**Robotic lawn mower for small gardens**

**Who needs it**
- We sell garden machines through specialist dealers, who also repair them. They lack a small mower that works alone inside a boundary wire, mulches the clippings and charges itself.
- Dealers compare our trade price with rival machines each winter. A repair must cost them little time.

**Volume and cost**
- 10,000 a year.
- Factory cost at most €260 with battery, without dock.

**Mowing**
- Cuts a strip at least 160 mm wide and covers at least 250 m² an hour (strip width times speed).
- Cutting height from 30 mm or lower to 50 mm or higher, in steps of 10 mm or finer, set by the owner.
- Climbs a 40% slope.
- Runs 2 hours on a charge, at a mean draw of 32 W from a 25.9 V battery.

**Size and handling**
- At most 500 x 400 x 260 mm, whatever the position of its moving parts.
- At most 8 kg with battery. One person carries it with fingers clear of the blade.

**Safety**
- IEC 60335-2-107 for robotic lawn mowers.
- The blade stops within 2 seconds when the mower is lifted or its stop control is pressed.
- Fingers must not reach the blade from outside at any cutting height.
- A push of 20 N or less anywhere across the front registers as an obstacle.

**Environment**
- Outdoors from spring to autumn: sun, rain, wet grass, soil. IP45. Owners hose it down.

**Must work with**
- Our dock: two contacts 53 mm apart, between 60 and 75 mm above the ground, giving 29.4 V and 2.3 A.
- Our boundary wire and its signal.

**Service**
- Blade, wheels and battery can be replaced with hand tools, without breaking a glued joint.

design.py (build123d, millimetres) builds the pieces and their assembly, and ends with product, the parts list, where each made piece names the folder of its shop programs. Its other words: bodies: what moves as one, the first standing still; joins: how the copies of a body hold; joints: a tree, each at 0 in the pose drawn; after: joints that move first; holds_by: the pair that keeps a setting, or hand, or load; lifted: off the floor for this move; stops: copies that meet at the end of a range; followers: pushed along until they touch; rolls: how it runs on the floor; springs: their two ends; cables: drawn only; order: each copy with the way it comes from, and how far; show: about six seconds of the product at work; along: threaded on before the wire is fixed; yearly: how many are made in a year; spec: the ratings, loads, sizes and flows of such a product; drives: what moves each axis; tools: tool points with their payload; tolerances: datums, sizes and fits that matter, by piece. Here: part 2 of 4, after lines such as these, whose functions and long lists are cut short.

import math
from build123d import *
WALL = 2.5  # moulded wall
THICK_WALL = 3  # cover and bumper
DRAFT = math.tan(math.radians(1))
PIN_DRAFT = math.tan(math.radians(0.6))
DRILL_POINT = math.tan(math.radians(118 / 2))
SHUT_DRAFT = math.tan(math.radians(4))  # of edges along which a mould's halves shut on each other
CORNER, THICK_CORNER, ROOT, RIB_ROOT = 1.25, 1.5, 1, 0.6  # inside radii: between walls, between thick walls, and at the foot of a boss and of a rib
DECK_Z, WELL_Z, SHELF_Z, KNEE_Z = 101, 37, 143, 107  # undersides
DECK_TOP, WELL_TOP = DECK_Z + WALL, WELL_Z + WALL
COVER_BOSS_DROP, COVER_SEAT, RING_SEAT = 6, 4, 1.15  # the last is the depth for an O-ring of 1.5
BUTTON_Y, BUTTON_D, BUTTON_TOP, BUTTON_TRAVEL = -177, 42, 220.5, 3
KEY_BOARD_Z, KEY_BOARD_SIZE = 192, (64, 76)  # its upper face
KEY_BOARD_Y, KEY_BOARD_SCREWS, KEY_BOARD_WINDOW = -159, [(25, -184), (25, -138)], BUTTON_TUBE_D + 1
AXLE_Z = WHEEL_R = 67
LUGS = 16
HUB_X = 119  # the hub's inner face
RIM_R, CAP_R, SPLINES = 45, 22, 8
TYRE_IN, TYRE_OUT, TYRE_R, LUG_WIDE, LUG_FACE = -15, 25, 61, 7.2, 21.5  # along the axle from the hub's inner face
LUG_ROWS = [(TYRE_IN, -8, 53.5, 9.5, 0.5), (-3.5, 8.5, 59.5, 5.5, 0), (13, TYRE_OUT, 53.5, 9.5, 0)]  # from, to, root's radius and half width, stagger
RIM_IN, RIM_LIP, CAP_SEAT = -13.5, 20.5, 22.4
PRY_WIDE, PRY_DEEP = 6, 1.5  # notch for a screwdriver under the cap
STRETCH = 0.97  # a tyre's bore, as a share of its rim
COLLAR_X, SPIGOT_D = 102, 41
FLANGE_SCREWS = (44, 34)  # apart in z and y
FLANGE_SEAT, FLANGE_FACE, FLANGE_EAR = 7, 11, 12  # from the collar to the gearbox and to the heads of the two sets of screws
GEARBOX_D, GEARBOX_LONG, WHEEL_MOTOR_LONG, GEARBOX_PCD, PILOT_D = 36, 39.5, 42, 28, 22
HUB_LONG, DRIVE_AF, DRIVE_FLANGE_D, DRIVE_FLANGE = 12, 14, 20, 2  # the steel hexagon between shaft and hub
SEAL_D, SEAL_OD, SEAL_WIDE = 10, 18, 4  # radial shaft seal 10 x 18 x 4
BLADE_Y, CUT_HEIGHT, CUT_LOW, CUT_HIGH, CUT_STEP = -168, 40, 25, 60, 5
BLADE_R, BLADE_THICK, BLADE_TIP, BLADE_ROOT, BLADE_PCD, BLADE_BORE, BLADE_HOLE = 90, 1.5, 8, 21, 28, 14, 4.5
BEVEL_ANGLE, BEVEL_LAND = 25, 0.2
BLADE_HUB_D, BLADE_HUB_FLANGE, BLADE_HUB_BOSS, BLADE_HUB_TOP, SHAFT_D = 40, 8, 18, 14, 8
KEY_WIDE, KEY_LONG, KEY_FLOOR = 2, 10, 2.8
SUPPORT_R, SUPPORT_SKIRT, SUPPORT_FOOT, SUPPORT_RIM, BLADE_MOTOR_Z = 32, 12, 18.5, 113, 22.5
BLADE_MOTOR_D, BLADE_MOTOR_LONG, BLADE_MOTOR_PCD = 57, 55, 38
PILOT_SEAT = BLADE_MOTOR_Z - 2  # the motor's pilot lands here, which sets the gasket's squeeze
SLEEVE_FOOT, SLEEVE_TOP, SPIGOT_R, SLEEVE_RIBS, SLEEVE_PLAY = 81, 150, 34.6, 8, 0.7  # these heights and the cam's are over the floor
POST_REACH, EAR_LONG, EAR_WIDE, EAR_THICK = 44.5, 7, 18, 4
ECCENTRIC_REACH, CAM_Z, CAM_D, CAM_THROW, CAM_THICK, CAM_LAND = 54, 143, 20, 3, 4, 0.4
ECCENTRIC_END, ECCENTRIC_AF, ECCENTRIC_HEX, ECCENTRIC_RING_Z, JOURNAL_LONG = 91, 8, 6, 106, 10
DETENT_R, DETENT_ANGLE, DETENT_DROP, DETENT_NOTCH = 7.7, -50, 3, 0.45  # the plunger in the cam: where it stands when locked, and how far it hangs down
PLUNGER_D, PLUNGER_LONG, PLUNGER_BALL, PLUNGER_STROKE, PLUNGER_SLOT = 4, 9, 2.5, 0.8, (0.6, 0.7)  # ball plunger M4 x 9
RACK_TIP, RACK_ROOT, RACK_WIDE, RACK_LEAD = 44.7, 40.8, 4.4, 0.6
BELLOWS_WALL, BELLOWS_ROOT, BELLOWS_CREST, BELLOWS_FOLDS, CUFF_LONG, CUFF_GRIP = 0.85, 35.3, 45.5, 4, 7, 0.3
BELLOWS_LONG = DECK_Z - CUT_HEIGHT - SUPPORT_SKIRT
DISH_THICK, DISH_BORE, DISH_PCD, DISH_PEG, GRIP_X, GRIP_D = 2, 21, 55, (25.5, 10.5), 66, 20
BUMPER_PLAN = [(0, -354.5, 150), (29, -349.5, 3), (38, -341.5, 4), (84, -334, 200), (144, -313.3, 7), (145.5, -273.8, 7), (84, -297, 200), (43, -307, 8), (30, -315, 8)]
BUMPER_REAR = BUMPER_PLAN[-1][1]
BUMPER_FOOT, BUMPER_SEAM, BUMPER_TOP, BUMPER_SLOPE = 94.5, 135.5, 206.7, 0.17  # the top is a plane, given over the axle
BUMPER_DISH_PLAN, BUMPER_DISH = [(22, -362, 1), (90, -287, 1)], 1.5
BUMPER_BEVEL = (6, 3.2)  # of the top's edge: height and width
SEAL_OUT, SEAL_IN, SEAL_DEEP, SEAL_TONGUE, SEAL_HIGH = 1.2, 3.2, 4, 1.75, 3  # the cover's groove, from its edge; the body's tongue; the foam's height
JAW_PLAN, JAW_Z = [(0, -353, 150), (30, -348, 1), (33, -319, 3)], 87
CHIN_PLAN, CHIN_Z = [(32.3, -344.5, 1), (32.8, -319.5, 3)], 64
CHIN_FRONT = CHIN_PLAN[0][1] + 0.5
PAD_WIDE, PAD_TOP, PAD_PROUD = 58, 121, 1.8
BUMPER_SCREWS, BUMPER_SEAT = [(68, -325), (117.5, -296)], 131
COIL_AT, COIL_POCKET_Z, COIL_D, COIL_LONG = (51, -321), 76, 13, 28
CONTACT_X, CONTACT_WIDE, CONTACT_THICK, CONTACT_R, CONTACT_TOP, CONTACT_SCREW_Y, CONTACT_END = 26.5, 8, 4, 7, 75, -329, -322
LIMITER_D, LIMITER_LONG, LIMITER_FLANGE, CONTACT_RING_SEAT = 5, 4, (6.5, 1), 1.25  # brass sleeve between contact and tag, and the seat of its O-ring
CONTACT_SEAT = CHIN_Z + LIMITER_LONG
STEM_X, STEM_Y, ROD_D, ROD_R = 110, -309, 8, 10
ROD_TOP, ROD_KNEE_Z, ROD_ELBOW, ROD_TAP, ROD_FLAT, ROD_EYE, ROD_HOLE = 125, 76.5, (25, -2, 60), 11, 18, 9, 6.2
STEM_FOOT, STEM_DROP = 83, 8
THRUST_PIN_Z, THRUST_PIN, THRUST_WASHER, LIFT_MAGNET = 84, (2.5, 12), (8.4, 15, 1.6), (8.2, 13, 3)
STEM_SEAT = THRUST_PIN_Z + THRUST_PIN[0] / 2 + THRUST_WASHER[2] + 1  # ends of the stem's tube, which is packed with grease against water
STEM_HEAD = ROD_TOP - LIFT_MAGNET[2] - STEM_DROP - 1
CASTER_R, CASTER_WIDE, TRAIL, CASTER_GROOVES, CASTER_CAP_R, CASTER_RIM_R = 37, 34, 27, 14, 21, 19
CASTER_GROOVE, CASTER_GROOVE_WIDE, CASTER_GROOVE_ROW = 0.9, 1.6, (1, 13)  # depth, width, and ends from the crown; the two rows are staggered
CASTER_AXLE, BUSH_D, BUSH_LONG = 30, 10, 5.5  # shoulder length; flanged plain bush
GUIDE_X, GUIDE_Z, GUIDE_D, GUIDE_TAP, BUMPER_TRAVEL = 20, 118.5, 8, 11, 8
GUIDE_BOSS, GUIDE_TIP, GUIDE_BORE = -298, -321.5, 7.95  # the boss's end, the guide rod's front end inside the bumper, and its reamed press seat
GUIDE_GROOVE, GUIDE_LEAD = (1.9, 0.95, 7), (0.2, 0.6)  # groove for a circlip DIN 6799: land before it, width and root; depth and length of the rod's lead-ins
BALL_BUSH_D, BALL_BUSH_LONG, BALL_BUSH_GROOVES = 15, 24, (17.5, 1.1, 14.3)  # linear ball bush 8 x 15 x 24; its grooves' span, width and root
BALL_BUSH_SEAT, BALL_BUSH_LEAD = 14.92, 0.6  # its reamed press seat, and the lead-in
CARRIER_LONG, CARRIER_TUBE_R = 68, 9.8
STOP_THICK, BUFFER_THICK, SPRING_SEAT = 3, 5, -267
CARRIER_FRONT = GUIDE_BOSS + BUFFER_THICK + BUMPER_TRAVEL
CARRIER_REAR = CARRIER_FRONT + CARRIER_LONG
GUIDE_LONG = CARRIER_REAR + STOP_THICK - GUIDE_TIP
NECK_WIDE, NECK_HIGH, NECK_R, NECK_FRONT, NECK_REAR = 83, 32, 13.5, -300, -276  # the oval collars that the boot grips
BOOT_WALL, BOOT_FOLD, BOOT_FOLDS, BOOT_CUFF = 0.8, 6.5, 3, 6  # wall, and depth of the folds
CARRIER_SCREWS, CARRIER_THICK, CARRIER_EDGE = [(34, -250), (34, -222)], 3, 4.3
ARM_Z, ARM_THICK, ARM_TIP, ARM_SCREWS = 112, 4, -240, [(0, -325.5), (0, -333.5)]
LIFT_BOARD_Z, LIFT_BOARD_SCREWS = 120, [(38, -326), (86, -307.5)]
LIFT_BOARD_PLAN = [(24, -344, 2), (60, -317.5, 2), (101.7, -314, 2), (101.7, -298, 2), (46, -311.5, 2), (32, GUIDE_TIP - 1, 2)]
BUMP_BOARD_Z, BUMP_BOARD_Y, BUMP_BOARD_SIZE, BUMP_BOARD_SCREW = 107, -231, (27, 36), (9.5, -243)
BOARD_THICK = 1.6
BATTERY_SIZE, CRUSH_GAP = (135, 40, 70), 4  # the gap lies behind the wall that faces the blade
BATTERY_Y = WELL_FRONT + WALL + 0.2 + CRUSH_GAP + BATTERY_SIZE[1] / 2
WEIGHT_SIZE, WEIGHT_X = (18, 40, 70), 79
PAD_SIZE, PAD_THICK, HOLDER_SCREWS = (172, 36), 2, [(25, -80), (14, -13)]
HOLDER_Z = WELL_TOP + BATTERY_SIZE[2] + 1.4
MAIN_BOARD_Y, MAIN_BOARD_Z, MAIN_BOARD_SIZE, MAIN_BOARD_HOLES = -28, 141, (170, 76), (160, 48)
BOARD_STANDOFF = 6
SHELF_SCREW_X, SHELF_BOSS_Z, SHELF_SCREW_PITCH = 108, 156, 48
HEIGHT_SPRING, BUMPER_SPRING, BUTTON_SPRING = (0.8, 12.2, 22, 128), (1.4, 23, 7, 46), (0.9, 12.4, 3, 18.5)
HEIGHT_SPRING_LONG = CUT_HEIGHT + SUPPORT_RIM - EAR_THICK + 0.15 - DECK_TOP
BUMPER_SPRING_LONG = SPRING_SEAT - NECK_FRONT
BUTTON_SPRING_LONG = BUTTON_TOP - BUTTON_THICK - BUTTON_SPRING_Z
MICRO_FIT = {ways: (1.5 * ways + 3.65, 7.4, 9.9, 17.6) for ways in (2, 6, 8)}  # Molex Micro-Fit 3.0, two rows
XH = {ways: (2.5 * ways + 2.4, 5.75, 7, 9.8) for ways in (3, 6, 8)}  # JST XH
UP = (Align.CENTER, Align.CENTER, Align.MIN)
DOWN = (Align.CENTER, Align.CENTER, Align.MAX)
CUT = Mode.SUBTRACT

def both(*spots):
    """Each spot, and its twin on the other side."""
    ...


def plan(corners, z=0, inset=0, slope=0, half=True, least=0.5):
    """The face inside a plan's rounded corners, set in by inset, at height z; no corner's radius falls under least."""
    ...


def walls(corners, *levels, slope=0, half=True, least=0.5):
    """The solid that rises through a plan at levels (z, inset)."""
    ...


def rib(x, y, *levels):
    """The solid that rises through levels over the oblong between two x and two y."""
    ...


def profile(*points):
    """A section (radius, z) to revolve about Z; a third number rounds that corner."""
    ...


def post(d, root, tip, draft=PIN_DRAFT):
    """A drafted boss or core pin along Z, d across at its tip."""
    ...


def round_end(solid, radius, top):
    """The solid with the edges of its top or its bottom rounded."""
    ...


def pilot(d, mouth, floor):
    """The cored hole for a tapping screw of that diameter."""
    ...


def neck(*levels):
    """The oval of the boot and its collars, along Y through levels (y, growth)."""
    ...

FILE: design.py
# ---------------------------------------------------------------- bumper and casters


def bumper_shell(wall=0, corner=0):
    """The bumper body's outside, or its inside at that wall, with the radius corner round its floor."""
    lean, least = 1.5 * DRAFT, corner + 0.5
    floored = lambda solid, radius: round_end(solid, radius, top=False) if corner else solid
    with BuildPart() as shell:
        foot = (BUMPER_SEAM - BUMPER_FOOT) * lean
        edge = [(BUMPER_FOOT + wall, foot + wall)] if wall else [(BUMPER_FOOT, foot + 1), (BUMPER_FOOT + 1, foot)]
        add(floored(walls(BUMPER_PLAN, *edge, (BUMPER_SEAM + wall, wall), least=least), corner))
        add(floored(walls(JAW_PLAN, (JAW_Z + wall, wall + 0.5), (BUMPER_FOOT + wall + 1, wall + 0.3), least=least), ROOT))
        chin = floored(walls(CHIN_PLAN, (CHIN_Z + wall, wall * 0.8 + 0.2), (BUMPER_FOOT + wall + 1, wall * 0.8 - 0.2), least=least), ROOT)
        with BuildSketch(Plane.YZ) as side:
            front = CHIN_FRONT + wall
            Polygon((front, CHIN_Z + wall), (-300, CHIN_Z + wall), (-300, BUMPER_SEAM), (front - 1, BUMPER_SEAM), align=None)
            fillet(side.vertices().sort_by_distance((front, CHIN_Z))[0], CONTACT_R - wall)
        add(chin & extrude(amount=50, both=True, mode=Mode.PRIVATE))
        with Locations(*both(COIL_AT)):
            add(floored(post(COIL_D + 0.4 + 2 * (THICK_WALL - wall), BUMPER_FOOT + wall + 1, COIL_POCKET_Z + wall), RIB_ROOT))
        if not wall:
            fillet(shell.edges(Select.NEW), ROOT)
    return shell.part


def bumper_room():
    with BuildPart() as room:
        add(bumper_shell(THICK_WALL, THICK_CORNER))
        add([Pos(x, y) * post(10, STEM_FOOT, BUMPER_SEAT) for x, y in both(*BUMPER_SCREWS)], mode=CUT)
        fillet(room.edges(Select.NEW), RIB_ROOT)
        standing = [Pos(x, y) * post(14.6, STEM_SEAT, STEM_HEAD) for x, y in both((STEM_X, STEM_Y))]
        standing += [Pos(x, y) * post(5.6, CHIN_Z, LIFT_BOARD_Z) for x, y in both(*LIFT_BOARD_SCREWS)]
        add(standing, mode=CUT)
        fillet(room.edges(Select.NEW), ROOT)
        standing = [Pos(x, y) * post(8.6, CHIN_Z, ARM_Z) for x, y in ARM_SCREWS]
        standing += [Pos(x, y) * post(10.4, CHIN_Z, CONTACT_SEAT, 0) for x, y in both((CONTACT_X, CONTACT_SCREW_Y))]
        add(standing, mode=CUT)
    return room.part


def make_bumper_body():
    with BuildPart() as body:
        add(bumper_shell())
        add(walls(BUMPER_PLAN, (BUMPER_SEAM - 1, SEAL_OUT + 0.2), (BUMPER_SEAM + SEAL_TONGUE, SEAL_OUT + 0.35)))  # tongue on the gasket
        with Locations(*both((STEM_X, STEM_Y))):
            add(post(19.5, BUMPER_FOOT + 1, STEM_FOOT))
        fillet(body.edges(Select.NEW), ROOT)
        # pad on the nose
        with BuildSketch(Plane.XZ.offset(-CHIN_PLAN[0][1] - 1)):
            with Locations((0, (PAD_TOP + JAW_Z - 0.5) / 2)):
                RectangleRounded(PAD_WIDE, PAD_TOP - JAW_Z + 0.5, 2)
        add(extrude(amount=16, taper=2, mode=Mode.PRIVATE) & walls(BUMPER_PLAN, (JAW_Z - 2, 1.3 - PAD_PROUD), (BUMPER_SEAM, -PAD_PROUD)))
        # collar for the boot and bosses for the guide rods
        add(neck((BUMPER_REAR - 2, 0.3), (NECK_FRONT, 0)) - neck((BUMPER_REAR - 3, -WALL), (NECK_FRONT + 1, 0.3 - WALL)))
        fillet(body.edges(Select.NEW), RIB_ROOT)
        with Locations(*(Location((side * GUIDE_X, 0, GUIDE_Z), (-90, 0, 90 - side * 90)) for side in (1, -1))):
            levels, high = ((BUMPER_REAR - 2, -0.16), (NECK_FRONT, 0)), NECK_HIGH / 2 - 2.4
            add(post(13, BUMPER_REAR - 2, GUIDE_BOSS))
            add(rib((-BUMPER_SPRING[1] / 2 - 0.5, NECK_WIDE / 2 - GUIDE_X - 1), (-1, 1), *levels))  # two ribs brace the boss in the collar and seat the spring
            add(rib((-1, 1), (-high, high), *levels))
            add(post(GUIDE_BORE, GUIDE_BOSS, GUIDE_TIP, 0), mode=CUT)  # reamed
        add(bumper_room(), mode=CUT)
        with BuildSketch(Plane.XZ.offset(-BUMPER_REAR - 2)):
            with Locations((0, GUIDE_Z + 1)):
                RectangleRounded(15.4, 19, 2)
        extrude(amount=6.5, taper=1, mode=CUT)  # window for the magnet holder and the leads
        holes = [Pos(x, y) * post(BUSH_D, STEM_SEAT, STEM_HEAD, 0) for x, y in both((STEM_X, STEM_Y))]  # reamed
        holes += [Pos(x, y) * post(THRUST_WASHER[1] + 0.7, STEM_FOOT, STEM_SEAT) for x, y in both((STEM_X, STEM_Y))]
        for x, y in both(*BUMPER_SCREWS):
            holes += [Pos(x, y) * post(6, BUMPER_FOOT, BUMPER_SEAT - 3), Pos(x, y) * post(3.2, BUMPER_SEAT, BUMPER_SEAT - 3, 0), Pos(x, y) * post(6.7, BUMPER_SEAT, BUMPER_SEAT - RING_SEAT, 0)]
        for x, y in ARM_SCREWS:  # M3 inserts
            holes += [Pos(x, y) * post(4, ARM_Z, ARM_Z - 7.5, 0), Pos(x, y) * post(4.2, CHIN_Z, ARM_Z - 10)]
        holes += [Pos(x, y) * pilot(2.9, LIFT_BOARD_Z, LIFT_BOARD_Z - 21) for x, y in both(*LIFT_BOARD_SCREWS)]
        holes += [Pos(x, y) * post(d, CHIN_Z, top, 0) for x, y in both((CONTACT_X, CONTACT_SCREW_Y)) for d, top in ((LIMITER_D + 0.1, CONTACT_SEAT), (LIMITER_D + 3.4, CHIN_Z + CONTACT_RING_SEAT))]
        add(holes, mode=CUT)
    return body.part


def make_bumper_gasket():
    """Closed-cell foam, stuck into the cover's groove."""
    with BuildPart() as gasket:
        extrude(plan(BUMPER_PLAN, 0, SEAL_OUT + 0.05), SEAL_HIGH, dir=(0, 0, 1))
        extrude(plan(BUMPER_PLAN, 0, SEAL_IN - 0.05), SEAL_HIGH, dir=(0, 0, 1), mode=CUT)
    return gasket.part


def bumper_top_z(y):
    return BUMPER_TOP + BUMPER_SLOPE * y


def bumper_cover_room():
    """The room in the bumper's cover, round its bosses; the ceiling dips with the dish."""
    (x, front, _), (x_rear, rear, _) = BUMPER_DISH_PLAN
    section = profile((-120, -BUMPER_DISH), (-2.7, -BUMPER_DISH, 6), (2.7, 0, 6), (120, 0), (120, -40), (-120, -40))
    with BuildPart() as ceiling:
        add(Solid.extrude(Pos(x, front, bumper_top_z(front) - THICK_WALL) * section, Vector(x_rear - x, rear - front, BUMPER_SLOPE * (rear - front)) * 1.2))
        split(bisect_by=Plane.YZ)
        mirror(about=Plane.YZ)
    with BuildPart() as room:
        add(walls(BUMPER_PLAN, (BUMPER_SEAT - 1, SEAL_IN + 0.95), (bumper_top_z(rear) + 2, SEAL_IN + 1.35), least=THICK_CORNER + 0.5))
        add(ceiling.part, mode=Mode.INTERSECT)
        fillet(room.edges(Select.NEW), THICK_CORNER)
        add([Pos(x, y) * post(7.8, bumper_top_z(y), BUMPER_SEAT) for x, y in both(*BUMPER_SCREWS)], mode=CUT)
        fillet(room.edges(Select.NEW), RIB_ROOT)
    return room.part


def make_bumper_cover():
    with BuildPart() as cover:
        loft([plan(BUMPER_PLAN, BUMPER_SEAM, 0.3), plan(BUMPER_PLAN, BUMPER_SEAM + 0.4), plan(BUMPER_PLAN, BUMPER_TOP - BUMPER_BEVEL[0], 0.25, BUMPER_SLOPE), plan(BUMPER_PLAN, BUMPER_TOP, BUMPER_BEVEL[1], BUMPER_SLOPE)], ruled=True)
        add(walls(BUMPER_DISH_PLAN, (BUMPER_TOP - BUMPER_DISH, 2), (BUMPER_TOP + BUMPER_DISH, -6), slope=BUMPER_SLOPE), mode=CUT)
        add(bumper_cover_room(), mode=CUT)
        floor = BUMPER_SEAM + SEAL_DEEP
        add(walls(BUMPER_PLAN, (BUMPER_SEAM - 1, SEAL_OUT - 0.06), (floor, SEAL_OUT)) - walls(BUMPER_PLAN, (BUMPER_SEAM - 2, SEAL_IN + 0.07), (floor + 1, SEAL_IN - 0.01)), mode=CUT)
        add([Pos(x, y) * post(7.8, floor, BUMPER_SEAT) for x, y in both(*BUMPER_SCREWS)])  # the bosses' ends, which reach into the body
        add([Pos(x, y) * pilot(2.9, BUMPER_SEAT, bumper_top_z(y) - 4) for x, y in both(*BUMPER_SCREWS)], mode=CUT)
    return cover.part


def boot_levels(wall=0):
    """The boot's inside (y, growth), or a face that far into its wall: a cuff at each end, and the folds."""
    pitch = (NECK_REAR - NECK_FRONT) / BOOT_FOLDS
    fold = ((0.14, -1, 0), (0.45, -1, BOOT_FOLD), (0.55, 1, BOOT_FOLD), (0.86, 1, 0))
    (front, _), *folds, (rear, _) = [(NECK_FRONT + pitch * (k + at) + 0.7 * way * wall, grow + wall) for k in range(BOOT_FOLDS) for at, way, grow in fold]
    cuff = wall - CUFF_GRIP * (1 - wall / BOOT_WALL)
    return [(NECK_FRONT - BOOT_CUFF, cuff), (front, cuff), *folds, (rear, cuff), (NECK_REAR + BOOT_CUFF, cuff)]


def make_boot():
    (front, cuff), *folds, (rear, _) = boot_levels()
    with BuildPart() as boot:
        add(neck(*boot_levels(BOOT_WALL)))
        add(neck((front - 1, cuff), *folds, (rear + 1, cuff)), mode=CUT)
    return boot.part


def make_bumper_carrier():
    """Two tubes for the ball bushes, on a plate; its origin is level with their axes."""
    (wing, first), (_, last) = CARRIER_SCREWS
    edge, rear, r, seat = wing + CARRIER_EDGE, last + CARRIER_EDGE, CARRIER_TUBE_R, BUMPER_SPRING[1] / 2 + 0.3
    corners = [(GUIDE_X + seat - 1, SPRING_SEAT + 1.5, 2), (edge, first - 6, 8), (edge, rear, 1), (GUIDE_X, rear, 1), (GUIDE_X, last - 4, 1)]
    with BuildPart() as carrier:
        add(walls(corners, (-CARRIER_THICK / 2, 0), (CARRIER_THICK / 2, 0)))
        with Locations(*(Location((x, 0, 0), (-90, 0, 0)) for x in (GUIDE_X, -GUIDE_X))):
            add(Solid.revolve(profile((0, CARRIER_FRONT), (r - 0.8, CARRIER_FRONT), (r, CARRIER_FRONT + 1.5), (r, SPRING_SEAT), (seat, SPRING_SEAT), (seat, SPRING_SEAT + 2.2), (r, SPRING_SEAT + 3), (r, CARRIER_REAR), (0, CARRIER_REAR)), 360, Axis.Z))
        roots = [edge for edge in carrier.edges(Select.NEW).filter_by(Axis.Y) if edge.length > CARRIER_LONG / 3 and abs(edge.center().Z) <= CARRIER_THICK]
        fillet(roots, ROOT)
        with Locations(*(Location((x, 0, 0), (-90, 0, 0)) for x in (GUIDE_X, -GUIDE_X))):
            for mouth, way in ((CARRIER_FRONT, 1), (CARRIER_REAR, -1)):  # a reamed press seat at each end, with a lead-in, and the drill's cone for a shoulder
                floor = mouth + way * BALL_BUSH_LONG
                add([post(BALL_BUSH_SEAT, mouth, floor, 0), post(BALL_BUSH_SEAT, mouth, mouth + way * BALL_BUSH_LEAD, 0.6), post(BALL_BUSH_SEAT - 2 * DRILL_POINT, floor, floor + way, DRILL_POINT)], mode=CUT)
                add(post(BALL_BUSH_D - 2.4, mouth, mouth + way * CARRIER_LONG / 2), mode=CUT)
        with Locations(*both(*CARRIER_SCREWS)):
            Cylinder(1.9, 10, mode=CUT)
    return carrier.part


def make_guide_rod():
    """Hardened shaft 8 h6, grooved for a circlip ahead of its seat and tapped M4 behind; its origin is the front end."""
    r, floor = GUIDE_D / 2, GUIDE_LONG - GUIDE_TAP - 2
    (land, wide, root), (ease, lead_in) = GUIDE_GROOVE, GUIDE_LEAD
    with BuildPart() as rod:
        revolve(profile((0, 0), (r - ease, 0), (r, lead_in), (r, land), (root / 2, land), (root / 2, land + wide), (r - ease, land + wide), (r, land + wide + lead_in),
                        (r, GUIDE_LONG - 0.5), (r - 0.5, GUIDE_LONG), (2, GUIDE_LONG), (2, GUIDE_LONG - GUIDE_TAP), (1.65, GUIDE_LONG - GUIDE_TAP), (1.65, floor), (0, floor - 1)), Axis.Z)
    return rod.part


def make_bumper_buffer():
    """A rubber ring that takes the blow at the end of the travel."""
    with BuildPart() as buffer:
        with BuildSketch():
            Circle(BALL_BUSH_D / 2 + 1)
            Circle(GUIDE_D / 2 - 0.1, mode=CUT)
        extrude(amount=BUFFER_THICK)
    return buffer.part


def make_bumper_stop():
    with BuildPart() as stop:
        revolve(profile((4.1, 0), (7.2, 0), (7.2, STOP_THICK - 0.4), (6.8, STOP_THICK), (4.1, STOP_THICK)), Axis.Z)
    return stop.part


def make_magnet_holder():
    """An arm that carries the bump magnet; its origin is under the magnet."""
    root = ARM_SCREWS[1][1] - ARM_TIP
    with BuildPart() as arm:
        add(walls([(4.6, root - 4.6, 4), (4.6, 4.6, 4)], (0, 0), (ARM_THICK, 0.1)))
        add(walls([(2.2, root + 16, 2), (2.2, -7, 2)], (2, 0.1), (ARM_THICK + 1, 0)), mode=CUT)
        add(post(6, 0, 3, 0), mode=CUT)
        with Locations(*((x, y - ARM_TIP) for x, y in ARM_SCREWS)):
            Cylinder(1.7, 10, mode=CUT)
    return arm.part


def make_charge_contact():
    """Its origin is the screw's hole in the face that lies on the chin."""
    front, top = CHIN_FRONT - 0.2 - CONTACT_SCREW_Y, CONTACT_TOP - CHIN_Z
    with BuildPart() as contact:
        with BuildSketch(Plane.YZ) as side:
            end, t = CONTACT_END - CONTACT_SCREW_Y, CONTACT_THICK
            Polygon((end, 0), (front, 0), (front, top), (front - t, top), (front - t, -t), (end, -t), align=None)
            fillet(side.vertices().sort_by_distance((front, 0))[0], CONTACT_R)
            fillet(side.vertices().sort_by_distance((front - t, -t))[0], CONTACT_R + t)
        extrude(amount=CONTACT_WIDE / 2, both=True)
        Cylinder(1.5, 10, mode=CUT)  # tapped M3
    return contact.part


def rod_points(side):
    """The caster rod's corners, from its top to its end; the origin is on the floor under the stem."""
    elbow, axle = Vector(-side * ROD_ELBOW[0], *ROD_ELBOW[1:]), Vector(-side * ROD_ELBOW[0], TRAIL, CASTER_R)
    return [Vector(0, 0, ROD_TOP), Vector(0, 0, ROD_KNEE_Z), elbow, axle + (axle - elbow).normalized() * ROD_EYE]


def make_left_caster_rod():
    *corners, end = rod_points(1)
    way = (end - corners[-1]).normalized()
    flat, neck_end = end - way * ROD_FLAT, end - way * (ROD_FLAT + 1.2 * ROD_D)
    across = lambda at: Plane(at, x_dir=(1, 0, 0), z_dir=way)
    with BuildPart() as rod:
        with BuildLine() as path:
            FilletPolyline(*corners, neck_end, radius=ROD_R)
        with BuildSketch(Plane(corners[0])):
            Circle(ROD_D / 2)
        sweep(path=path.wires()[0])
        with BuildSketch(across(neck_end)):
            Circle(ROD_D / 2)
        with BuildSketch(across(flat)):
            Rectangle(0.4 * ROD_D, 1.96 * ROD_D)
        loft()
        with BuildSketch(across(flat)):
            Rectangle(0.4 * ROD_D, 1.96 * ROD_D)
        extrude(amount=ROD_FLAT)
        with Locations(Location(end - way * ROD_EYE, (0, 90, 0))):
            Cylinder(ROD_HOLE / 2, 10, mode=CUT)
        with Locations(Location((0, 0, THRUST_PIN_Z), (0, 90, 0))):
            Cylinder(THRUST_PIN[0] / 2, 10, mode=CUT)
        add(post(4, ROD_TOP, ROD_TOP - ROD_TAP, 0), mode=CUT)  # tapped M4
    return rod.part


def make_right_caster_rod():
    with BuildPart() as rod:
        add(make_left_caster_rod().mirror(Plane.YZ))
    return rod.part


def make_caster_tyre():
    half, seat, crown, bore = CASTER_WIDE / 2, CASTER_CAP_R + 0.7, CASTER_R - 6, CASTER_RIM_R * STRETCH
    crown_r = ((half - 0.5) ** 2 + (CASTER_R - crown) ** 2) / (2 * (CASTER_R - crown))
    with BuildPart() as tyre:
        with BuildSketch(Plane.XZ) as section:
            with BuildLine():
                Polyline((crown, half - 0.5), (seat, half), (seat, half - 3), (bore, half - 3), (bore, 3 - half), (seat, 3 - half), (seat, -half), (crown, 0.5 - half))
                ThreePointArc((crown, 0.5 - half), (CASTER_R, 0), (crown, half - 0.5))
            make_face()
            fillet(section.vertices().group_by(Axis.X)[-1], 1)
        revolve(axis=Axis.Z)
        near, far = CASTER_GROOVE_ROW
        for side in (1, -1):
            with BuildSketch(Plane.XZ, mode=Mode.PRIVATE) as groove:
                Polygon((crown, side * near), (CASTER_R + 1, side * near), (CASTER_R + 1, side * far), (crown, side * far), align=None)
                with Locations((CASTER_R - CASTER_GROOVE - crown_r, 0)):
                    Circle(crown_r, mode=CUT)
            with PolarLocations(0, CASTER_GROOVES, side * 90 / CASTER_GROOVES):
                add(extrude(groove.sketch, CASTER_GROOVE_WIDE / 2, both=True, mode=Mode.PRIVATE), mode=CUT)
    return tyre.part


def caster_axle_seat():
    """From the wheel's middle to the shoulder's end, past the rod's flat and a washer."""
    return 0.2 * ROD_D + 1.6 - ROD_ELBOW[0]


def caster_boss_ends():
    return caster_axle_seat() + 1.15, caster_axle_seat() + CASTER_AXLE - 1.15


def make_caster_hub():
    half, r = CASTER_WIDE / 2 - 3, CASTER_RIM_R
    a, b = caster_boss_ends()
    inner = [(r - 2.4, half), (r - 2.5, half - 3.5), (r - 2.1, half - 4.3), (r - 2.1, half - 5.5), (r - 2.6, half - 6.5), (r - 2.7, 1.25, CORNER)]
    with BuildPart() as hub:
        revolve(profile((0, a), (7, a), (7.25, -1.25, CORNER), *((x, -z, *rest) for x, z, *rest in inner[::-1]), (r - 0.15, -half), (r + 0.05, 0), (r - 0.15, half), *inner, (7.15, 1.25, CORNER), (7.05, b), (0, b)), Axis.Z)
        add(post(BUSH_D, a, b, 0), mode=CUT)  # reamed
    return hub.part


def snap_cap(r, skirt_r, hole=0):
    """A domed cap with four beaded fingers, whose ramps let go when it is prised; its origin is the underside of its rim."""
    middle = [(hole, 1.2), (hole, 3)] if hole else [(0, 1.6), (0, 3.4)]
    with BuildPart() as cap:
        revolve(profile(*middle, (r - 6, 3.1), (r - 0.1, 2.6, 1), (r, 0), (skirt_r, 0), (skirt_r - 0.1, -3.6), (skirt_r + 0.35, -4.4), (skirt_r + 0.35, -5.1), (skirt_r - 0.4, -6.2), (skirt_r - 1.4, -6.2), (skirt_r - 1.6, 1)), Axis.Z)
        near, far = skirt_r / 2 - 3, skirt_r / 2 + 2
        add([rib((-2 * r, 2 * r), y, (-7, -0.1), (0, 0)) for y in ((-2 * r, -far), (-near, near), (far, 2 * r))], mode=CUT)
    return cap.part


def make_caster_cap():
    return snap_cap(CASTER_CAP_R, CASTER_RIM_R - 2.5)


def make_caster_inner_cap():
    return snap_cap(CASTER_CAP_R, CASTER_RIM_R - 2.5, hole=7.8)


# ---------------------------------------------------------------- rear wheels; Z is outward from the hub's inner face


def rim_r(z):
    return RIM_R - (RIM_LIP - z) * PIN_DRAFT


def spline(grow):
    return walls([(1.5 + grow, RIM_R - 2, 0), (1.5 + grow, RIM_R + 1.15 + grow, 0.5)], (RIM_IN - 30 * grow, 0.4), (RIM_LIP, 0))


def hexagon(flats):
    return [(flats / math.sqrt(3) * math.cos(a), flats / math.sqrt(3) * math.sin(a), 0.5) for a in (math.radians(60 * k) for k in range(6))]


def shaft_bore():
    """The section of a bore for the wheel's shaft with its flat."""
    with BuildSketch() as bore:
        Circle(SHAFT_D / 2 + 0.03)
        with Locations((SHAFT_D - 0.97, 0)):
            Rectangle(SHAFT_D, SHAFT_D, mode=CUT)
    return bore.sketch


def make_drive_hexagon():
    """It takes the torque from the shaft's flat and the force of the wheel's nut."""
    with BuildPart() as drive:
        extrude(plan(hexagon(DRIVE_AF), half=False), HUB_LONG, dir=(0, 0, 1))
        Cylinder(DRIVE_FLANGE_D / 2, DRIVE_FLANGE, align=UP)
        extrude(shaft_bore(), HUB_LONG, mode=CUT)
    return drive.part


def make_wheel_hub():
    well = CAP_R - 2
    with BuildPart() as hub:
        revolve(profile((0, DRIVE_FLANGE), (10.3, DRIVE_FLANGE), (10.45, HUB_LONG - WALL), (well + 2.3, HUB_LONG - WALL), (well + 2.6, CAP_SEAT - 3), (CAP_R + 4, CAP_SEAT - 0.2), (RIM_R - WALL - 0.6, RIM_LIP + 0.3), (RIM_R - WALL - 0.2, RIM_IN),
                        (rim_r(RIM_IN), RIM_IN), (RIM_R, RIM_LIP), (RIM_R + 1.2, RIM_LIP), (RIM_R + 1.1, RIM_LIP + 2.3), (36, 24.6, 60), (CAP_R + 2.6, 25.2), (CAP_R + 0.8, CAP_SEAT),
                        (well + 0.1, CAP_SEAT), (well, CAP_SEAT - 3.5), (well + 0.4, CAP_SEAT - 4.3), (well + 0.4, CAP_SEAT - 5.5), (well - 0.1, CAP_SEAT - 6.5), (well - 0.2, HUB_LONG), (0, HUB_LONG)), Axis.Z)
        with PolarLocations(0, SPLINES):
            add(spline(0))
            add(walls([(0.9, 6, 0), (0.9, RIM_R - 2, 0)], (DRIVE_FLANGE + 1, 0.2), (HUB_LONG - 1, 0)))
            add(walls([(0.9, well + 1.5, 0), (0.9, RIM_R - 2, 0)], (HUB_LONG - 1, 0), (CAP_SEAT - 0.1, -0.15)))
        with Locations(Rot(0, 0, 180 / SPLINES)):
            floor = CAP_SEAT - PRY_DEEP
            add(rib((well + 1.5, CAP_R + 5), (-PRY_WIDE / 2 - 1.5, PRY_WIDE / 2 + 1.5), (floor - 1.7, 0.1), (CAP_SEAT - 0.1, 0)))
            notch = rib((well - 1, CAP_R + 8), (-PRY_WIDE / 2, PRY_WIDE / 2), (floor, 0), (floor + 6, -0.2))
            add(split(notch, Plane((CAP_R + 1, 0, floor), z_dir=(-1, 0, 1)), mode=Mode.PRIVATE), mode=CUT)
        add(walls(hexagon(DRIVE_AF), (DRIVE_FLANGE, -0.5), (DRIVE_FLANGE + 0.5, -0.13), (HUB_LONG, -0.03), half=False), mode=CUT)
    return hub.part


def lug(z0, z1, root, flare):
    """A blunt lug with a hollow root and a pit in its tip."""
    tip, waist = WHEEL_R - 0.1, (TYRE_R + 1, LUG_WIDE / 2 + 0.4)
    with BuildPart() as block:
        with BuildSketch(Plane.XY.offset(z0)):
            with BuildLine():
                Polyline((root, flare), (root - 4, flare), (root - 4, 0))
                RadiusArc((root, flare), waist, -10)
                Polyline(waist, (tip, LUG_WIDE / 2), (tip, 0))
                mirror(about=Plane.XZ)
            make_face()
        extrude(amount=z1 - z0)
        with Locations((WHEEL_R, 0, (z0 + min(z1, LUG_FACE)) / 2)):
            Box(1.2, 3.2, min(z1, LUG_FACE) - z0 - 3.5, mode=CUT)
        split(bisect_by=Plane((WHEEL_R, 0, LUG_FACE), z_dir=(TYRE_OUT - LUG_FACE, 0, WHEEL_R - RIM_R - 5)), keep=Keep.BOTTOM)
    return block.part


def make_wheel_tyre():
    with BuildPart() as tyre:
        revolve(profile((rim_r(TYRE_IN) * STRETCH, TYRE_IN + 0.5), (55, TYRE_IN + 0.5, 2), (TYRE_R, -10, 5), (TYRE_R, 11, 10), (55, TYRE_OUT - 1.8, 2), (RIM_R + 2, TYRE_OUT - 1.4),
                        (RIM_R + 1.4, RIM_LIP), (RIM_R * STRETCH, RIM_LIP)), Axis.Z)
        for z0, z1, root, flare, stagger in LUG_ROWS:
            with PolarLocations(0, LUGS, stagger * 360 / LUGS):
                add(lug(z0, z1, root, flare))
        with PolarLocations(0, SPLINES):
            add(spline(0.1), mode=CUT)
    return tyre.part


def make_wheel_cap():
    return snap_cap(CAP_R, CAP_R - 2)

def make_wheel_flange():
    """It carries a gearmotor; its origin is on the collar."""
    bore, spigot = GEARBOX_D / 2 + 0.2, SPIGOT_D / 2
    with BuildPart() as flange:
        add(walls([(FLANGE_SCREWS[0] / 2 + 5, way * (FLANGE_SCREWS[1] / 2 + 5), 5) for way in (-1, 1)], (0, 0), (3, 0.1)))
        add(post(SPIGOT_D + 7, 0, 3))
        revolve(profile((0, -6), (spigot - 0.6, -6), (spigot - 0.05, -5), (spigot, 0), (spigot + 0.4, 0), (spigot + 0.2, FLANGE_FACE, 1), (PILOT_D / 2, FLANGE_FACE), (PILOT_D / 2 - 0.1, FLANGE_FACE + SEAL_WIDE + 0.5), (0, FLANGE_FACE + SEAL_WIDE + 0.5)), Axis.Z)
        with GridLocations(*FLANGE_SCREWS, 2, 2):
            add(post(8.4, 0, FLANGE_EAR))
        for x, y in both((FLANGE_SCREWS[0] / 2, FLANGE_SCREWS[1] / 2), (FLANGE_SCREWS[0] / 2, -FLANGE_SCREWS[1] / 2)):  # ribs to the ears
            add(Rot(0, 0, math.degrees(math.atan2(-x, y))) * walls([(1, bore + 1, 0), (1, math.hypot(x, y), 0)], (2, 0), (FLANGE_FACE - 2, 0.1)))
        add([post(2 * bore, -7, FLANGE_SEAT), post(PILOT_D + 0.1, 0, FLANGE_SEAT + 2.3, 0), post(SEAL_D + 2, 0, FLANGE_FACE, 0), post(SEAL_OD, FLANGE_FACE + SEAL_WIDE + 1, FLANGE_FACE, 0)], mode=CUT)
        with GridLocations(*FLANGE_SCREWS, 2, 2):
            add(post(4.3, FLANGE_EAR, 0), mode=CUT)
        with PolarLocations(GEARBOX_PCD / 2, 4, 45):
            add([post(3.3, FLANGE_FACE, FLANGE_SEAT), post(7.2, FLANGE_FACE + SEAL_WIDE + 1, FLANGE_FACE)], mode=CUT)  # for a screw and its sealing washer
    return flange.part


# ---------------------------------------------------------------- blade unit; heights are from the blade's underside


def blade_corners():
    """The star's corners (x, y, radius)."""
    tip = math.sqrt(BLADE_R**2 - BLADE_TIP**2 / 4)
    arm = [(tip, -BLADE_TIP / 2, 1), (tip, BLADE_TIP / 2, 1), (BLADE_ROOT, BLADE_ROOT, 12)]
    return [(*tuple(Vector(x, y).rotate(Axis.Z, 90 * k))[:2], r) for k in range(4) for x, y, r in arm]


def blade_gap():
    """The corners of the gap between two arms, drawn on past their tips."""
    (*tip, _), root = blade_corners()[1:3]
    x, y, _ = Vector(tip) + (Vector(tip) - Vector(root[:2])) * 0.1
    return [(x, y, 1), (x, x, 1), (y, x, 1), root]


def make_blade():
    bevel = [(z, (BEVEL_LAND - z) / math.tan(math.radians(BEVEL_ANGLE))) for z in (0, BLADE_THICK + 0.1)]
    with BuildPart() as blade:
        extrude(plan(blade_corners(), half=False), BLADE_THICK, dir=(0, 0, 1))
        with PolarLocations(0, 4):  # both edges of an arm cut, since it runs both ways
            add(walls(blade_gap(), *bevel, half=False), mode=CUT)
        Cylinder(BLADE_BORE / 2, 10, mode=CUT)
        with PolarLocations(BLADE_PCD / 2, 4):
            Cylinder(BLADE_HOLE / 2, 10, mode=CUT)
    return blade.part


def make_blade_hub():
    pilot, flange, boss, bore = BLADE_BORE / 2 - 0.1, BLADE_HUB_D / 2, BLADE_HUB_BOSS / 2, SHAFT_D / 2
    with BuildPart() as hub:
        revolve(profile((bore, 0), (pilot - 0.3, 0), (pilot, 0.3), (pilot, BLADE_THICK), (flange - 0.5, BLADE_THICK), (flange, BLADE_THICK + 0.5), (flange, BLADE_HUB_FLANGE - 0.5), (flange - 0.5, BLADE_HUB_FLANGE),
                        (boss, BLADE_HUB_FLANGE, 0.4), (boss, BLADE_HUB_TOP - 0.5), (boss - 0.5, BLADE_HUB_TOP), (bore + 0.3, BLADE_HUB_TOP), (bore, BLADE_HUB_TOP - 0.3)), Axis.Z)
        Box(bore + 1, KEY_WIDE, BLADE_HUB_TOP, align=(Align.MIN, Align.CENTER, Align.MIN), mode=CUT)  # keyway to DIN 6885
        with PolarLocations(BLADE_PCD / 2, 4):
            Cylinder(2, BLADE_HUB_TOP, align=UP, mode=CUT)  # tapped M4
    return hub.part


def rack_section():
    """The rack (y, z). Each tooth has a flat top, which the springs press against the cam, and a slope by which the cam finds its step."""
    foot, top = DECK_TOP - CUT_LOW, CAM_Z - CUT_LOW + CUT_STEP
    tooth = [(RACK_TIP, -RACK_LEAD), (RACK_TIP - RACK_LEAD, 0), (RACK_ROOT, 0), (RACK_ROOT, CUT_STEP - RACK_LEAD - (RACK_TIP - RACK_ROOT))]
    teeth = [(y, CAM_Z - height + z) for height in range(CUT_HIGH, CUT_LOW - 1, -CUT_STEP) for y, z in tooth]
    return [(SUPPORT_R - 1.5, foot), (RACK_TIP - ROOT, foot), (RACK_TIP, foot + ROOT), *teeth, (RACK_TIP, top - RACK_LEAD), (RACK_TIP, top + 1), (SUPPORT_R - 1.5, top + 1)]


def make_motor_support():
    """A cup with two forked ears for the springs, a rack for the eccentric, and a skirt for the bellows and the movable guard."""
    floor, r = BLADE_MOTOR_Z - 0.8, SUPPORT_R
    with BuildPart() as support:
        with BuildSketch(Plane.YZ):
            Polygon(*rack_section(), align=None)
        extrude(amount=RACK_WIDE / 2, both=True)
        for side in (1, -1):
            with Locations(Location((0, 0, SUPPORT_RIM - EAR_THICK / 2), (0, side * 90, 0))):
                add(walls([(EAR_THICK / 2, way * EAR_WIDE / 2, 0) for way in (-1, 1)], (r - 4, 0), (POST_REACH + EAR_LONG, 0.22)))
        with BuildSketch(Plane.XY.offset(SUPPORT_RIM)):
            with Locations(*both((POST_REACH + 10, 0))):
                SlotCenterToCenter(20, 10)
        extrude(amount=-EAR_THICK, mode=CUT)
        revolve(profile((0, BLADE_HUB_TOP + 1), (11.2, BLADE_HUB_TOP + 1), (11.3, SUPPORT_FOOT, CORNER), (r - 2.3, SUPPORT_FOOT, CORNER), (r - 2.2, SUPPORT_SKIRT), (r - 0.6, SUPPORT_SKIRT), (r, SUPPORT_SKIRT + 0.6), (r, SUPPORT_RIM), (0, SUPPORT_RIM)), Axis.Z)
        with PolarLocations(DISH_PCD / 2, 4):
            add(post(7, SUPPORT_FOOT + 1, SUPPORT_SKIRT))
            add(pilot(3.5, SUPPORT_SKIRT, floor - 1.4), mode=CUT)
        with Locations(*both(DISH_PEG)):
            add(post(6.2, SUPPORT_FOOT + 1, SUPPORT_SKIRT))
            add(post(3.1, SUPPORT_SKIRT, SUPPORT_FOOT), mode=CUT)
        add([round_end(post(BLADE_MOTOR_D + 1.4, SUPPORT_RIM + 0.1, floor), CORNER, top=False), post(PILOT_D + 0.1, SUPPORT_RIM, PILOT_SEAT, 0), post(SEAL_OD, SUPPORT_RIM, PILOT_SEAT - SEAL_WIDE, 0), post(SEAL_D + 3, 0, floor, 0)], mode=CUT)
        with PolarLocations(BLADE_MOTOR_PCD / 2, 4, 45):
            add(post(4.5, 0, floor, 0), mode=CUT)
    return support.part


def make_motor_gasket():
    with BuildPart() as gasket:
        with BuildSketch():
            Circle(BLADE_MOTOR_D / 2 - 0.5)
            Circle(PILOT_D / 2 + 0.5, mode=CUT)
            with PolarLocations(BLADE_MOTOR_PCD / 2, 4, 45):
                Circle(2.25, mode=CUT)
        extrude(amount=1)
    return gasket.part


def bellows_line():
    """The middle of its wall, from the cuff on the support's skirt through the folds to the cuff on the chassis's spigot."""
    lower, upper = (r - CUFF_GRIP / 2 + BELLOWS_WALL / 2 for r in (SUPPORT_R, SPIGOT_R + 0.2))
    pitch = (BELLOWS_LONG - 2 * CUFF_LONG) / BELLOWS_FOLDS
    folds = [(BELLOWS_CREST if k % 2 else BELLOWS_ROOT, CUFF_LONG + pitch * k / 2) for k in range(1, 2 * BELLOWS_FOLDS)]
    with BuildLine() as line:
        FilletPolyline((lower, 0.2), (lower, CUFF_LONG), *folds, (upper, BELLOWS_LONG - CUFF_LONG), (upper, BELLOWS_LONG - RIB_ROOT), radius=0.8)
    return line.line


def make_bellows():
    """Its origin is the end of the support's skirt; it is drawn as long as it is at the set height."""
    line = bellows_line()
    with BuildPart() as bellows:
        with BuildSketch(Plane.XZ):
            trace(line, BELLOWS_WALL)
        revolve(axis=Axis.Z)
    return bellows.part


def eccentric_profile():
    """The shaft (radius, z) from its key end, with the grooves of the circlip and the O-ring."""
    clip, ring, cam = DECK_Z - 0.1 - ECCENTRIC_END, ECCENTRIC_RING_Z - ECCENTRIC_END, CAM_Z - ECCENTRIC_END
    return [(4.5, 0), (5, 0.5), (5, clip - 1), (3.5, clip - 1), (3.5, clip), (5, clip), (5, ring - 1), (3.85, ring - 1), (3.85, ring + 1), (5, ring + 1), (5, cam - JOURNAL_LONG - 1), (5.5, cam - JOURNAL_LONG), (5.5, cam)]


def detent_at():
    """The plunger's place in the cam."""
    return DETENT_R * math.cos(math.radians(DETENT_ANGLE)), DETENT_R * math.sin(math.radians(DETENT_ANGLE))


def make_eccentric():
    cam = CAM_Z - ECCENTRIC_END
    with BuildPart() as eccentric:
        revolve(profile((0, 0), *eccentric_profile(), (0, cam)), Axis.Z)
        with BuildSketch():
            Circle(6)
            RegularPolygon(ECCENTRIC_AF / 2, 6, major_radius=False, mode=CUT)  # for an 8 mm socket key
        extrude(amount=ECCENTRIC_HEX, mode=CUT)
        Cone(2 * math.tan(math.radians(30)), 0, 2, align=UP, mode=CUT)  # centre hole
        with Locations((0, -CAM_THROW, cam)):
            Cylinder(CAM_D / 2, CAM_THICK, align=UP)
        chamfer(eccentric.edges().group_by(Axis.Z)[-1], CAM_THICK - CAM_LAND)
        with Locations((*detent_at(), cam)):
            Cylinder(PLUNGER_D / 2, CAM_THICK, align=UP, mode=CUT)  # tapped M4
    return eccentric.part


def coil_spring(sizes, long):
    wire, outside, _, _ = sizes
    with BuildPart() as spring:
        Cylinder(outside / 2, long, align=UP)
        Cylinder(outside / 2 - wire, long, align=UP, mode=CUT)
    return spring.part


def make_height_spring():
    return coil_spring(HEIGHT_SPRING, HEIGHT_SPRING_LONG)


def make_bumper_spring():
    return coil_spring(BUMPER_SPRING, BUMPER_SPRING_LONG)


def make_button_spring():
    return coil_spring(BUTTON_SPRING, BUTTON_SPRING_LONG)


# ---------------------------------------------------------------- battery bay and boards


def make_weight():
    with BuildPart() as weight:
        Box(*WEIGHT_SIZE, align=UP)
        fillet(weight.edges().filter_by(Axis.Y), THICK_CORNER)  # the bar's round edges clear the well's corner
    return weight.part


def make_battery_pad():
    with BuildPart() as pad:
        with BuildSketch():
            RectangleRounded(*PAD_SIZE, 3)
        extrude(amount=PAD_THICK)
    return pad.part


def make_battery_holder():
    """A ribbed lid over battery and weights, with a post under the main board; its origin is its underside, over the axle."""
    (front_x, front_y), (rear_x, rear_y) = HOLDER_SCREWS
    end, front, rear = PAD_SIZE[0] / 2 + 1, BATTERY_Y - BATTERY_SIZE[1] / 2, BATTERY_Y + BATTERY_SIZE[1] / 2
    outline = [(front_x + 6, front_y - 7, 5), (front_x + 16, front, 5), (end, front, 4), (end, rear, 4), (rear_x + 14, rear, 5), (rear_x + 6, rear_y + 7, 5)]
    with BuildPart() as holder:
        add(walls(outline, (0, 0), (9, 0.2)))
        add(walls(outline, (WALL, 2), (10, 1.85)), mode=CUT)
        add(walls([(end - 1, BATTERY_Y - 0.9, 0), (end - 1, BATTERY_Y + 0.9, 0)], (1, 0), (9, 0.15)))
        with Locations((0, MAIN_BOARD_Y)):
            add(post(7, 1, MAIN_BOARD_Z - HOLDER_Z))
            add(post(3.6, MAIN_BOARD_Z - HOLDER_Z, WALL), mode=CUT)
        with Locations(*both(*HOLDER_SCREWS)):
            Cylinder(1.9, 10, mode=CUT)
    return holder.part


def support_step(up=0):
    """The two bends (x, z, radius) of the board support's underside, or of its upper face."""
    web, foot = MAIN_BOARD_SIZE[0] / 2 + 4 + WALL - up, MAIN_BOARD_Z - SHELF_BOSS_Z - BOARD_STANDOFF - WALL
    return [(web, foot + up, CORNER + WALL - up), (web - foot * SHUT_DRAFT, up, CORNER + up)]


def make_board_support():
    """It hangs from the shelf and carries one end of the main board; its origin is level with the shelf's bosses, in the middle of the board."""
    half, seat = MAIN_BOARD_HOLES[1] / 2 + 6, MAIN_BOARD_Z - SHELF_BOSS_Z
    inner, outer, foot = MAIN_BOARD_HOLES[0] / 2 - 6, SHELF_SCREW_X + 5, seat - BOARD_STANDOFF - WALL
    with BuildPart() as support:
        extrude(profile((inner, foot), *support_step(), (outer, 0), (outer, WALL), *support_step(WALL)[::-1], (inner, foot + WALL)), half + 1, both=True)
        add(walls([(inner, -half, 3), (outer, -half, 3), (outer, half, 3), (inner, half, 3)], (foot, 0), (WALL, 0.3), half=False), mode=Mode.INTERSECT)
        with Locations(*((MAIN_BOARD_HOLES[0] / 2, way * MAIN_BOARD_HOLES[1] / 2) for way in (1, -1))):
            add(post(6.3, foot + 1, seat))
            fillet(support.edges(Select.NEW), ROOT)
            add(pilot(2.9, seat, foot), mode=CUT)
        with Locations(*((SHELF_SCREW_X, way * SHELF_SCREW_PITCH / 2) for way in (1, -1))):
            Cylinder(1.9, 10, mode=CUT)
    return support.part


def oblong(size):
    return [(size[0] / 2, way * size[1] / 2, 3) for way in (-1, 1)]


def board_plans():
    """Each board's outline and screw holes, about its own origin."""
    return {"main": (oblong(MAIN_BOARD_SIZE), both(*((MAIN_BOARD_HOLES[0] / 2, way * MAIN_BOARD_HOLES[1] / 2) for way in (1, -1)))),
            "key": (oblong(KEY_BOARD_SIZE), both(*((x, y - KEY_BOARD_Y) for x, y in KEY_BOARD_SCREWS))),
            "bump": (oblong(BUMP_BOARD_SIZE), both((BUMP_BOARD_SCREW[0], BUMP_BOARD_SCREW[1] - BUMP_BOARD_Y))),
            "lift": (LIFT_BOARD_PLAN, both(*LIFT_BOARD_SCREWS))}


def bare_board(name):
    outline, holes = board_plans()[name]
    with BuildPart() as board:
        extrude(plan(outline), BOARD_THICK, dir=(0, 0, 1))
        with Locations(*holes):
            Cylinder(1.6, 10, mode=CUT)
    return board.part


def make_main_board():
    return bare_board("main")


def make_key_board():
    with BuildPart() as board:
        add(bare_board("key"))
        with Locations((0, BUTTON_Y - KEY_BOARD_Y)):
            Cylinder(KEY_BOARD_WINDOW / 2, 10, mode=CUT)
    return board.part


def make_bump_board():
    return bare_board("bump")


def make_lift_board():
    return bare_board("lift")


# ---------------------------------------------------------------- bought units


def turned(*points):
    """A round part from its section (radius, z)."""
    with BuildPart() as part:
        revolve(profile(*points), Axis.Z)
    return part.part


def ring(inside, outside, high, z=0):
    return turned((inside / 2, z), (outside / 2, z), (outside / 2, z + high), (inside / 2, z + high))


def make_gearmotor():
    """Planetary gearbox, brushless motor and Hall sensor cap; its origin is the mounting face."""
    r, joint, end = GEARBOX_D / 2, -GEARBOX_LONG, -GEARBOX_LONG - WHEEL_MOTOR_LONG
    with BuildPart() as case:
        revolve(profile((SEAL_D / 2 + 0.05, -8), (SEAL_D / 2 + 0.05, 2), (PILOT_D / 2 - 0.3, 2), (PILOT_D / 2, 1.7), (PILOT_D / 2, 0), (r - 0.5, 0), (r, -0.5), (r, joint + 0.5), (r - 0.5, joint), (r, joint - 0.5),
                        (r, end + 8), (r - 0.5, end + 8), (r - 0.5, end, 1.5), (0, end), (0, -8)), Axis.Z)
        with PolarLocations(GEARBOX_PCD / 2, 4, 45):
            Cylinder(1.5, 8, align=DOWN, mode=CUT)
    return case.part


def make_gearmotor_shaft():
    shoulder = HUB_X - COLLAR_X - FLANGE_SEAT
    thread = shoulder + HUB_LONG - 0.5
    with BuildPart() as shaft:
        revolve(profile((0, -7.9), (SEAL_D / 2, -7.9), (SEAL_D / 2, shoulder - 0.3), (SEAL_D / 2 - 0.3, shoulder), (SHAFT_D / 2, shoulder), (SHAFT_D / 2, thread - 0.4), (SHAFT_D / 2 - 0.4, thread), (3, thread), (3, thread + 9.5), (2.5, thread + 10), (0, thread + 10)), Axis.Z)
        with Locations((SHAFT_D / 2 - 1, 0, shoulder)):
            Box(2, SHAFT_D, HUB_LONG, align=(Align.MIN, Align.CENTER, Align.MIN), mode=CUT)  # the flat
    return shaft.part


def make_blade_motor():
    """Its origin is the mounting face."""
    r, end = BLADE_MOTOR_D / 2, BLADE_MOTOR_LONG
    with BuildPart() as case:
        revolve(profile((SEAL_D / 2 + 0.05, 8), (SEAL_D / 2 + 0.05, -2), (PILOT_D / 2 - 0.3, -2), (PILOT_D / 2, -1.7), (PILOT_D / 2, 0), (r - 0.5, 0), (r, 0.5), (r, 9), (r - 0.4, 9), (r - 0.4, end - 16), (r, end - 16),
                        (r, end, 2), (0, end), (0, 8)), Axis.Z)
        with PolarLocations(BLADE_MOTOR_PCD / 2, 4, 45):
            Cylinder(2, 8, align=UP, mode=CUT)
    return case.part


def make_blade_shaft():
    """Heights are from the blade's underside."""
    r = SHAFT_D / 2 - 0.01
    with BuildPart() as shaft:
        revolve(profile((0, BLADE_MOTOR_Z + 7.9), (SEAL_D / 2, BLADE_MOTOR_Z + 7.9), (SEAL_D / 2, BLADE_HUB_TOP), (r, BLADE_HUB_TOP), (r, 0.9), (r - 0.4, 0.5), (2, 0.5), (2, 13.5), (0, 13.5)), Axis.Z)
        with Locations((KEY_FLOOR, 0, BLADE_HUB_TOP / 2)):
            Box(3, KEY_WIDE, KEY_LONG, align=(Align.MIN, Align.CENTER, Align.CENTER), mode=CUT)
    return shaft.part


def make_battery():
    with BuildPart() as pack:
        Box(*BATTERY_SIZE, align=UP)
        fillet(pack.edges().filter_by(Axis.Z), 9)
    return pack.part


def make_coil():
    r = COIL_D / 2
    return turned((0, 0), (r, 0, 0.5), (r, 3), (r - 0.5, 3), (r - 0.5, COIL_LONG - 3), (r, COIL_LONG - 3), (r, COIL_LONG, 0.5), (0, COIL_LONG))


def socket(long, wide, high, _):
    """A shrouded header with a key slot in one wall and a latch window in the other; it stands on its origin."""
    with BuildPart() as shroud:
        Box(long, wide, high, align=UP)
        with Locations((0, 0, 1.5)):
            Box(long - 1.6, wide - 1.6, high, align=UP, mode=CUT)
        with Locations((long / 4, -wide / 2, 3)):
            Box(1.2, 2, high, align=UP, mode=CUT)
        with Locations((0, wide / 2, 2.5)):
            Box(2.4, 2, 2, align=UP, mode=CUT)
    return shroud.part


def plug(long, wide, high, mated):
    """The housing that latches in that header, about the same origin."""
    face = wide / 2 - 0.9
    with BuildPart() as housing:
        with Locations((0, 0, 1.5)):
            Box(long - 1.8, 2 * face, high, align=UP)
        chamfer(housing.edges().group_by(Axis.Z)[0], 0.3)
        with Locations((0, 0, high + 0.1)):
            Box(long - 0.6, wide - 0.2, mated - high - 0.1, align=UP)
        with Locations((long / 4, -face, 3.2)):
            Box(0.9, 1.2, high - 3, align=UP)
        with BuildSketch(Plane.YZ):
            Polygon((face, 2.8), (face + 0.5, 4.1), (face + 0.5, 4.4), (face, 4.4), align=None)
        extrude(amount=1, both=True)
    return housing.part


def make_motor_socket():
    return socket(*MICRO_FIT[8])


def make_motor_plug():
    return plug(*MICRO_FIT[8])


def make_battery_socket():
    return socket(*MICRO_FIT[6])


def make_battery_plug():
    return plug(*MICRO_FIT[6])


def make_charge_socket():
    return socket(*MICRO_FIT[2])


def make_charge_plug():
    return plug(*MICRO_FIT[2])


def make_signal_socket():
    return socket(*XH[6])


def make_signal_plug():
    return plug(*XH[6])


def make_key_socket():
    return socket(*XH[8])


def make_key_plug():
    return plug(*XH[8])


def make_sensor_socket():
    return socket(*XH[3])


def make_sensor_plug():
    return plug(*XH[3])


# ---------------------------------------------------------------- standard parts


def pan_screw(d, long, head, high, point=0):
    """A pan head screw with a cross recess; with a point it cuts its own thread."""
    tip = [(0.1 * d, -long), (d / 2, point - long)] if point else [(0.38 * d, -long), (d / 2, 0.12 * d - long)]
    with BuildPart() as screw:
        revolve(profile((0, -long), *tip, (d / 2, 0), (head / 2, 0), (head / 2, high / 2), (0.32 * head, high), (0, high)), Axis.Z)
        with Locations((0, 0, high)):
            with PolarLocations(0, 2, 0, 180):
                Box(head / 2, head / 8, high / 2, align=DOWN, mode=CUT)
    return screw.part


def tapping_screw(d, long):
    return pan_screw(d, long, round(1.9 * d, 1), round(0.83 * d, 1), 0.8 * d)


def button_screw(long):
    """ISO 7380, M4."""
    with BuildPart() as screw:
        revolve(profile((0, -long), (1.55, -long), (2, 0.5 - long), (2, 0), (3.8, 0), (3.8, 0.35), (3.1, 1.4), (1.6, 2.2), (0, 2.2)), Axis.Z)
        with BuildSketch(Plane.XY.offset(2.2)):
            RegularPolygon(1.25, 6, major_radius=False)
        extrude(amount=-1.3, mode=CUT)
    return screw.part


def shoulder_screw(long):
    """ISO 7379, 8 mm shoulder and M6 thread; its origin is the shoulder's end."""
    with BuildPart() as screw:
        revolve(profile((0, -11), (2.4, -11), (3, -10.4), (3, -2.6), (2.3, -2.6), (2.3, 0), (3.75, 0), (3.98, 0.25), (3.98, long), (6.5, long), (6.5, long + 5), (6, long + 5.5), (0, long + 5.5)), Axis.Z)
        with BuildSketch(Plane.XY.offset(long + 5.5)):
            RegularPolygon(2, 6, major_radius=False)
        extrude(amount=-3.3, mode=CUT)
    return screw.part


def hex_nut(d, flats, high, crown=None):
    """A nut; crown is the section of a lock nut's ring or a flange."""
    with BuildPart() as nut:
        with BuildSketch():
            RegularPolygon(flats / 2, 6, major_radius=False)
            Circle(d / 2, mode=CUT)
        extrude(amount=high)
        if crown:
            revolve(profile(*crown), Axis.Z)
    return nut.part


def o_ring(bore, cord):
    with BuildPart() as seal:
        Torus((bore + cord) / 2, cord / 2)
    return seal.part


def make_lock_nut():
    return hex_nut(6, 10, 5.2, [(3, 5.2), (4.7, 5.2), (4.7, 6.3), (4, 7), (3, 7)])


def make_flange_nut():
    """DIN 6923, M6; the teeth under its flange are left off"""
    return hex_nut(6, 10, 6, [(3, 0), (7.1, 0), (7.1, 1.1), (4.9, 2), (3, 2)])


def make_bush():
    """Flanged plain bush; the flange stands on its origin."""
    return turned((4.03, 1 - BUSH_LONG), (4.55, 1 - BUSH_LONG), (5, 1.8 - BUSH_LONG), (5, 0), (7.5, 0), (7.5, 1), (4.3, 1), (4.03, 0.7))


def make_ball_bush():
    """Linear ball bush with its two ring grooves; it stands on its origin."""
    span, wide, root = BALL_BUSH_GROOVES
    recess = 0.03 * BALL_BUSH_D
    with BuildPart() as bush:
        Cylinder(BALL_BUSH_D / 2, BALL_BUSH_LONG, align=UP)
        chamfer(bush.edges().filter_by(GeomType.CIRCLE), 0.02 * BALL_BUSH_D)
        with Locations((0, 0, (BALL_BUSH_LONG - span) / 2), (0, 0, (BALL_BUSH_LONG + span) / 2 - wide)):
            Cylinder(BALL_BUSH_D, wide, align=UP, mode=CUT)
            Cylinder(root / 2, wide, align=UP)
        with Locations((0, 0, 0), (0, 0, BALL_BUSH_LONG - recess)):  # the end seals lie a little inside the sleeve
            Cylinder(0.3 * BALL_BUSH_D + 0.2 * GUIDE_D, recess, align=UP, mode=CUT)
        Cylinder(GUIDE_D / 2 + 0.02, BALL_BUSH_LONG, align=UP, mode=CUT)
    return bush.part


def make_plunger():
    """The threaded case of a ball plunger; it hangs from the end that holds the ball."""
    r = PLUNGER_BALL / 2
    lip = 0.12 * r
    with BuildPart() as case:
        Cylinder(PLUNGER_D / 2, PLUNGER_LONG, align=DOWN)
        chamfer(case.edges().filter_by(GeomType.CIRCLE), 0.08 * PLUNGER_D)
        Cylinder(math.sqrt(r**2 - (r - PLUNGER_STROKE - lip) ** 2) + 0.02, lip, align=DOWN, mode=CUT)
        with Locations((0, 0, -lip)):
            Cylinder(r + 0.05, 0.6 * PLUNGER_LONG, align=DOWN, mode=CUT)  # room for the spring
        with Locations((0, 0, -PLUNGER_LONG)):
            Box(2 * PLUNGER_D, *PLUNGER_SLOT, align=UP, mode=CUT)
    return case.part


def make_plunger_ball():
    """Drawn fully out of its case."""
    with BuildPart() as ball:
        with Locations((0, 0, PLUNGER_STROKE - PLUNGER_BALL / 2)):
            Sphere(PLUNGER_BALL / 2)
    return ball.part
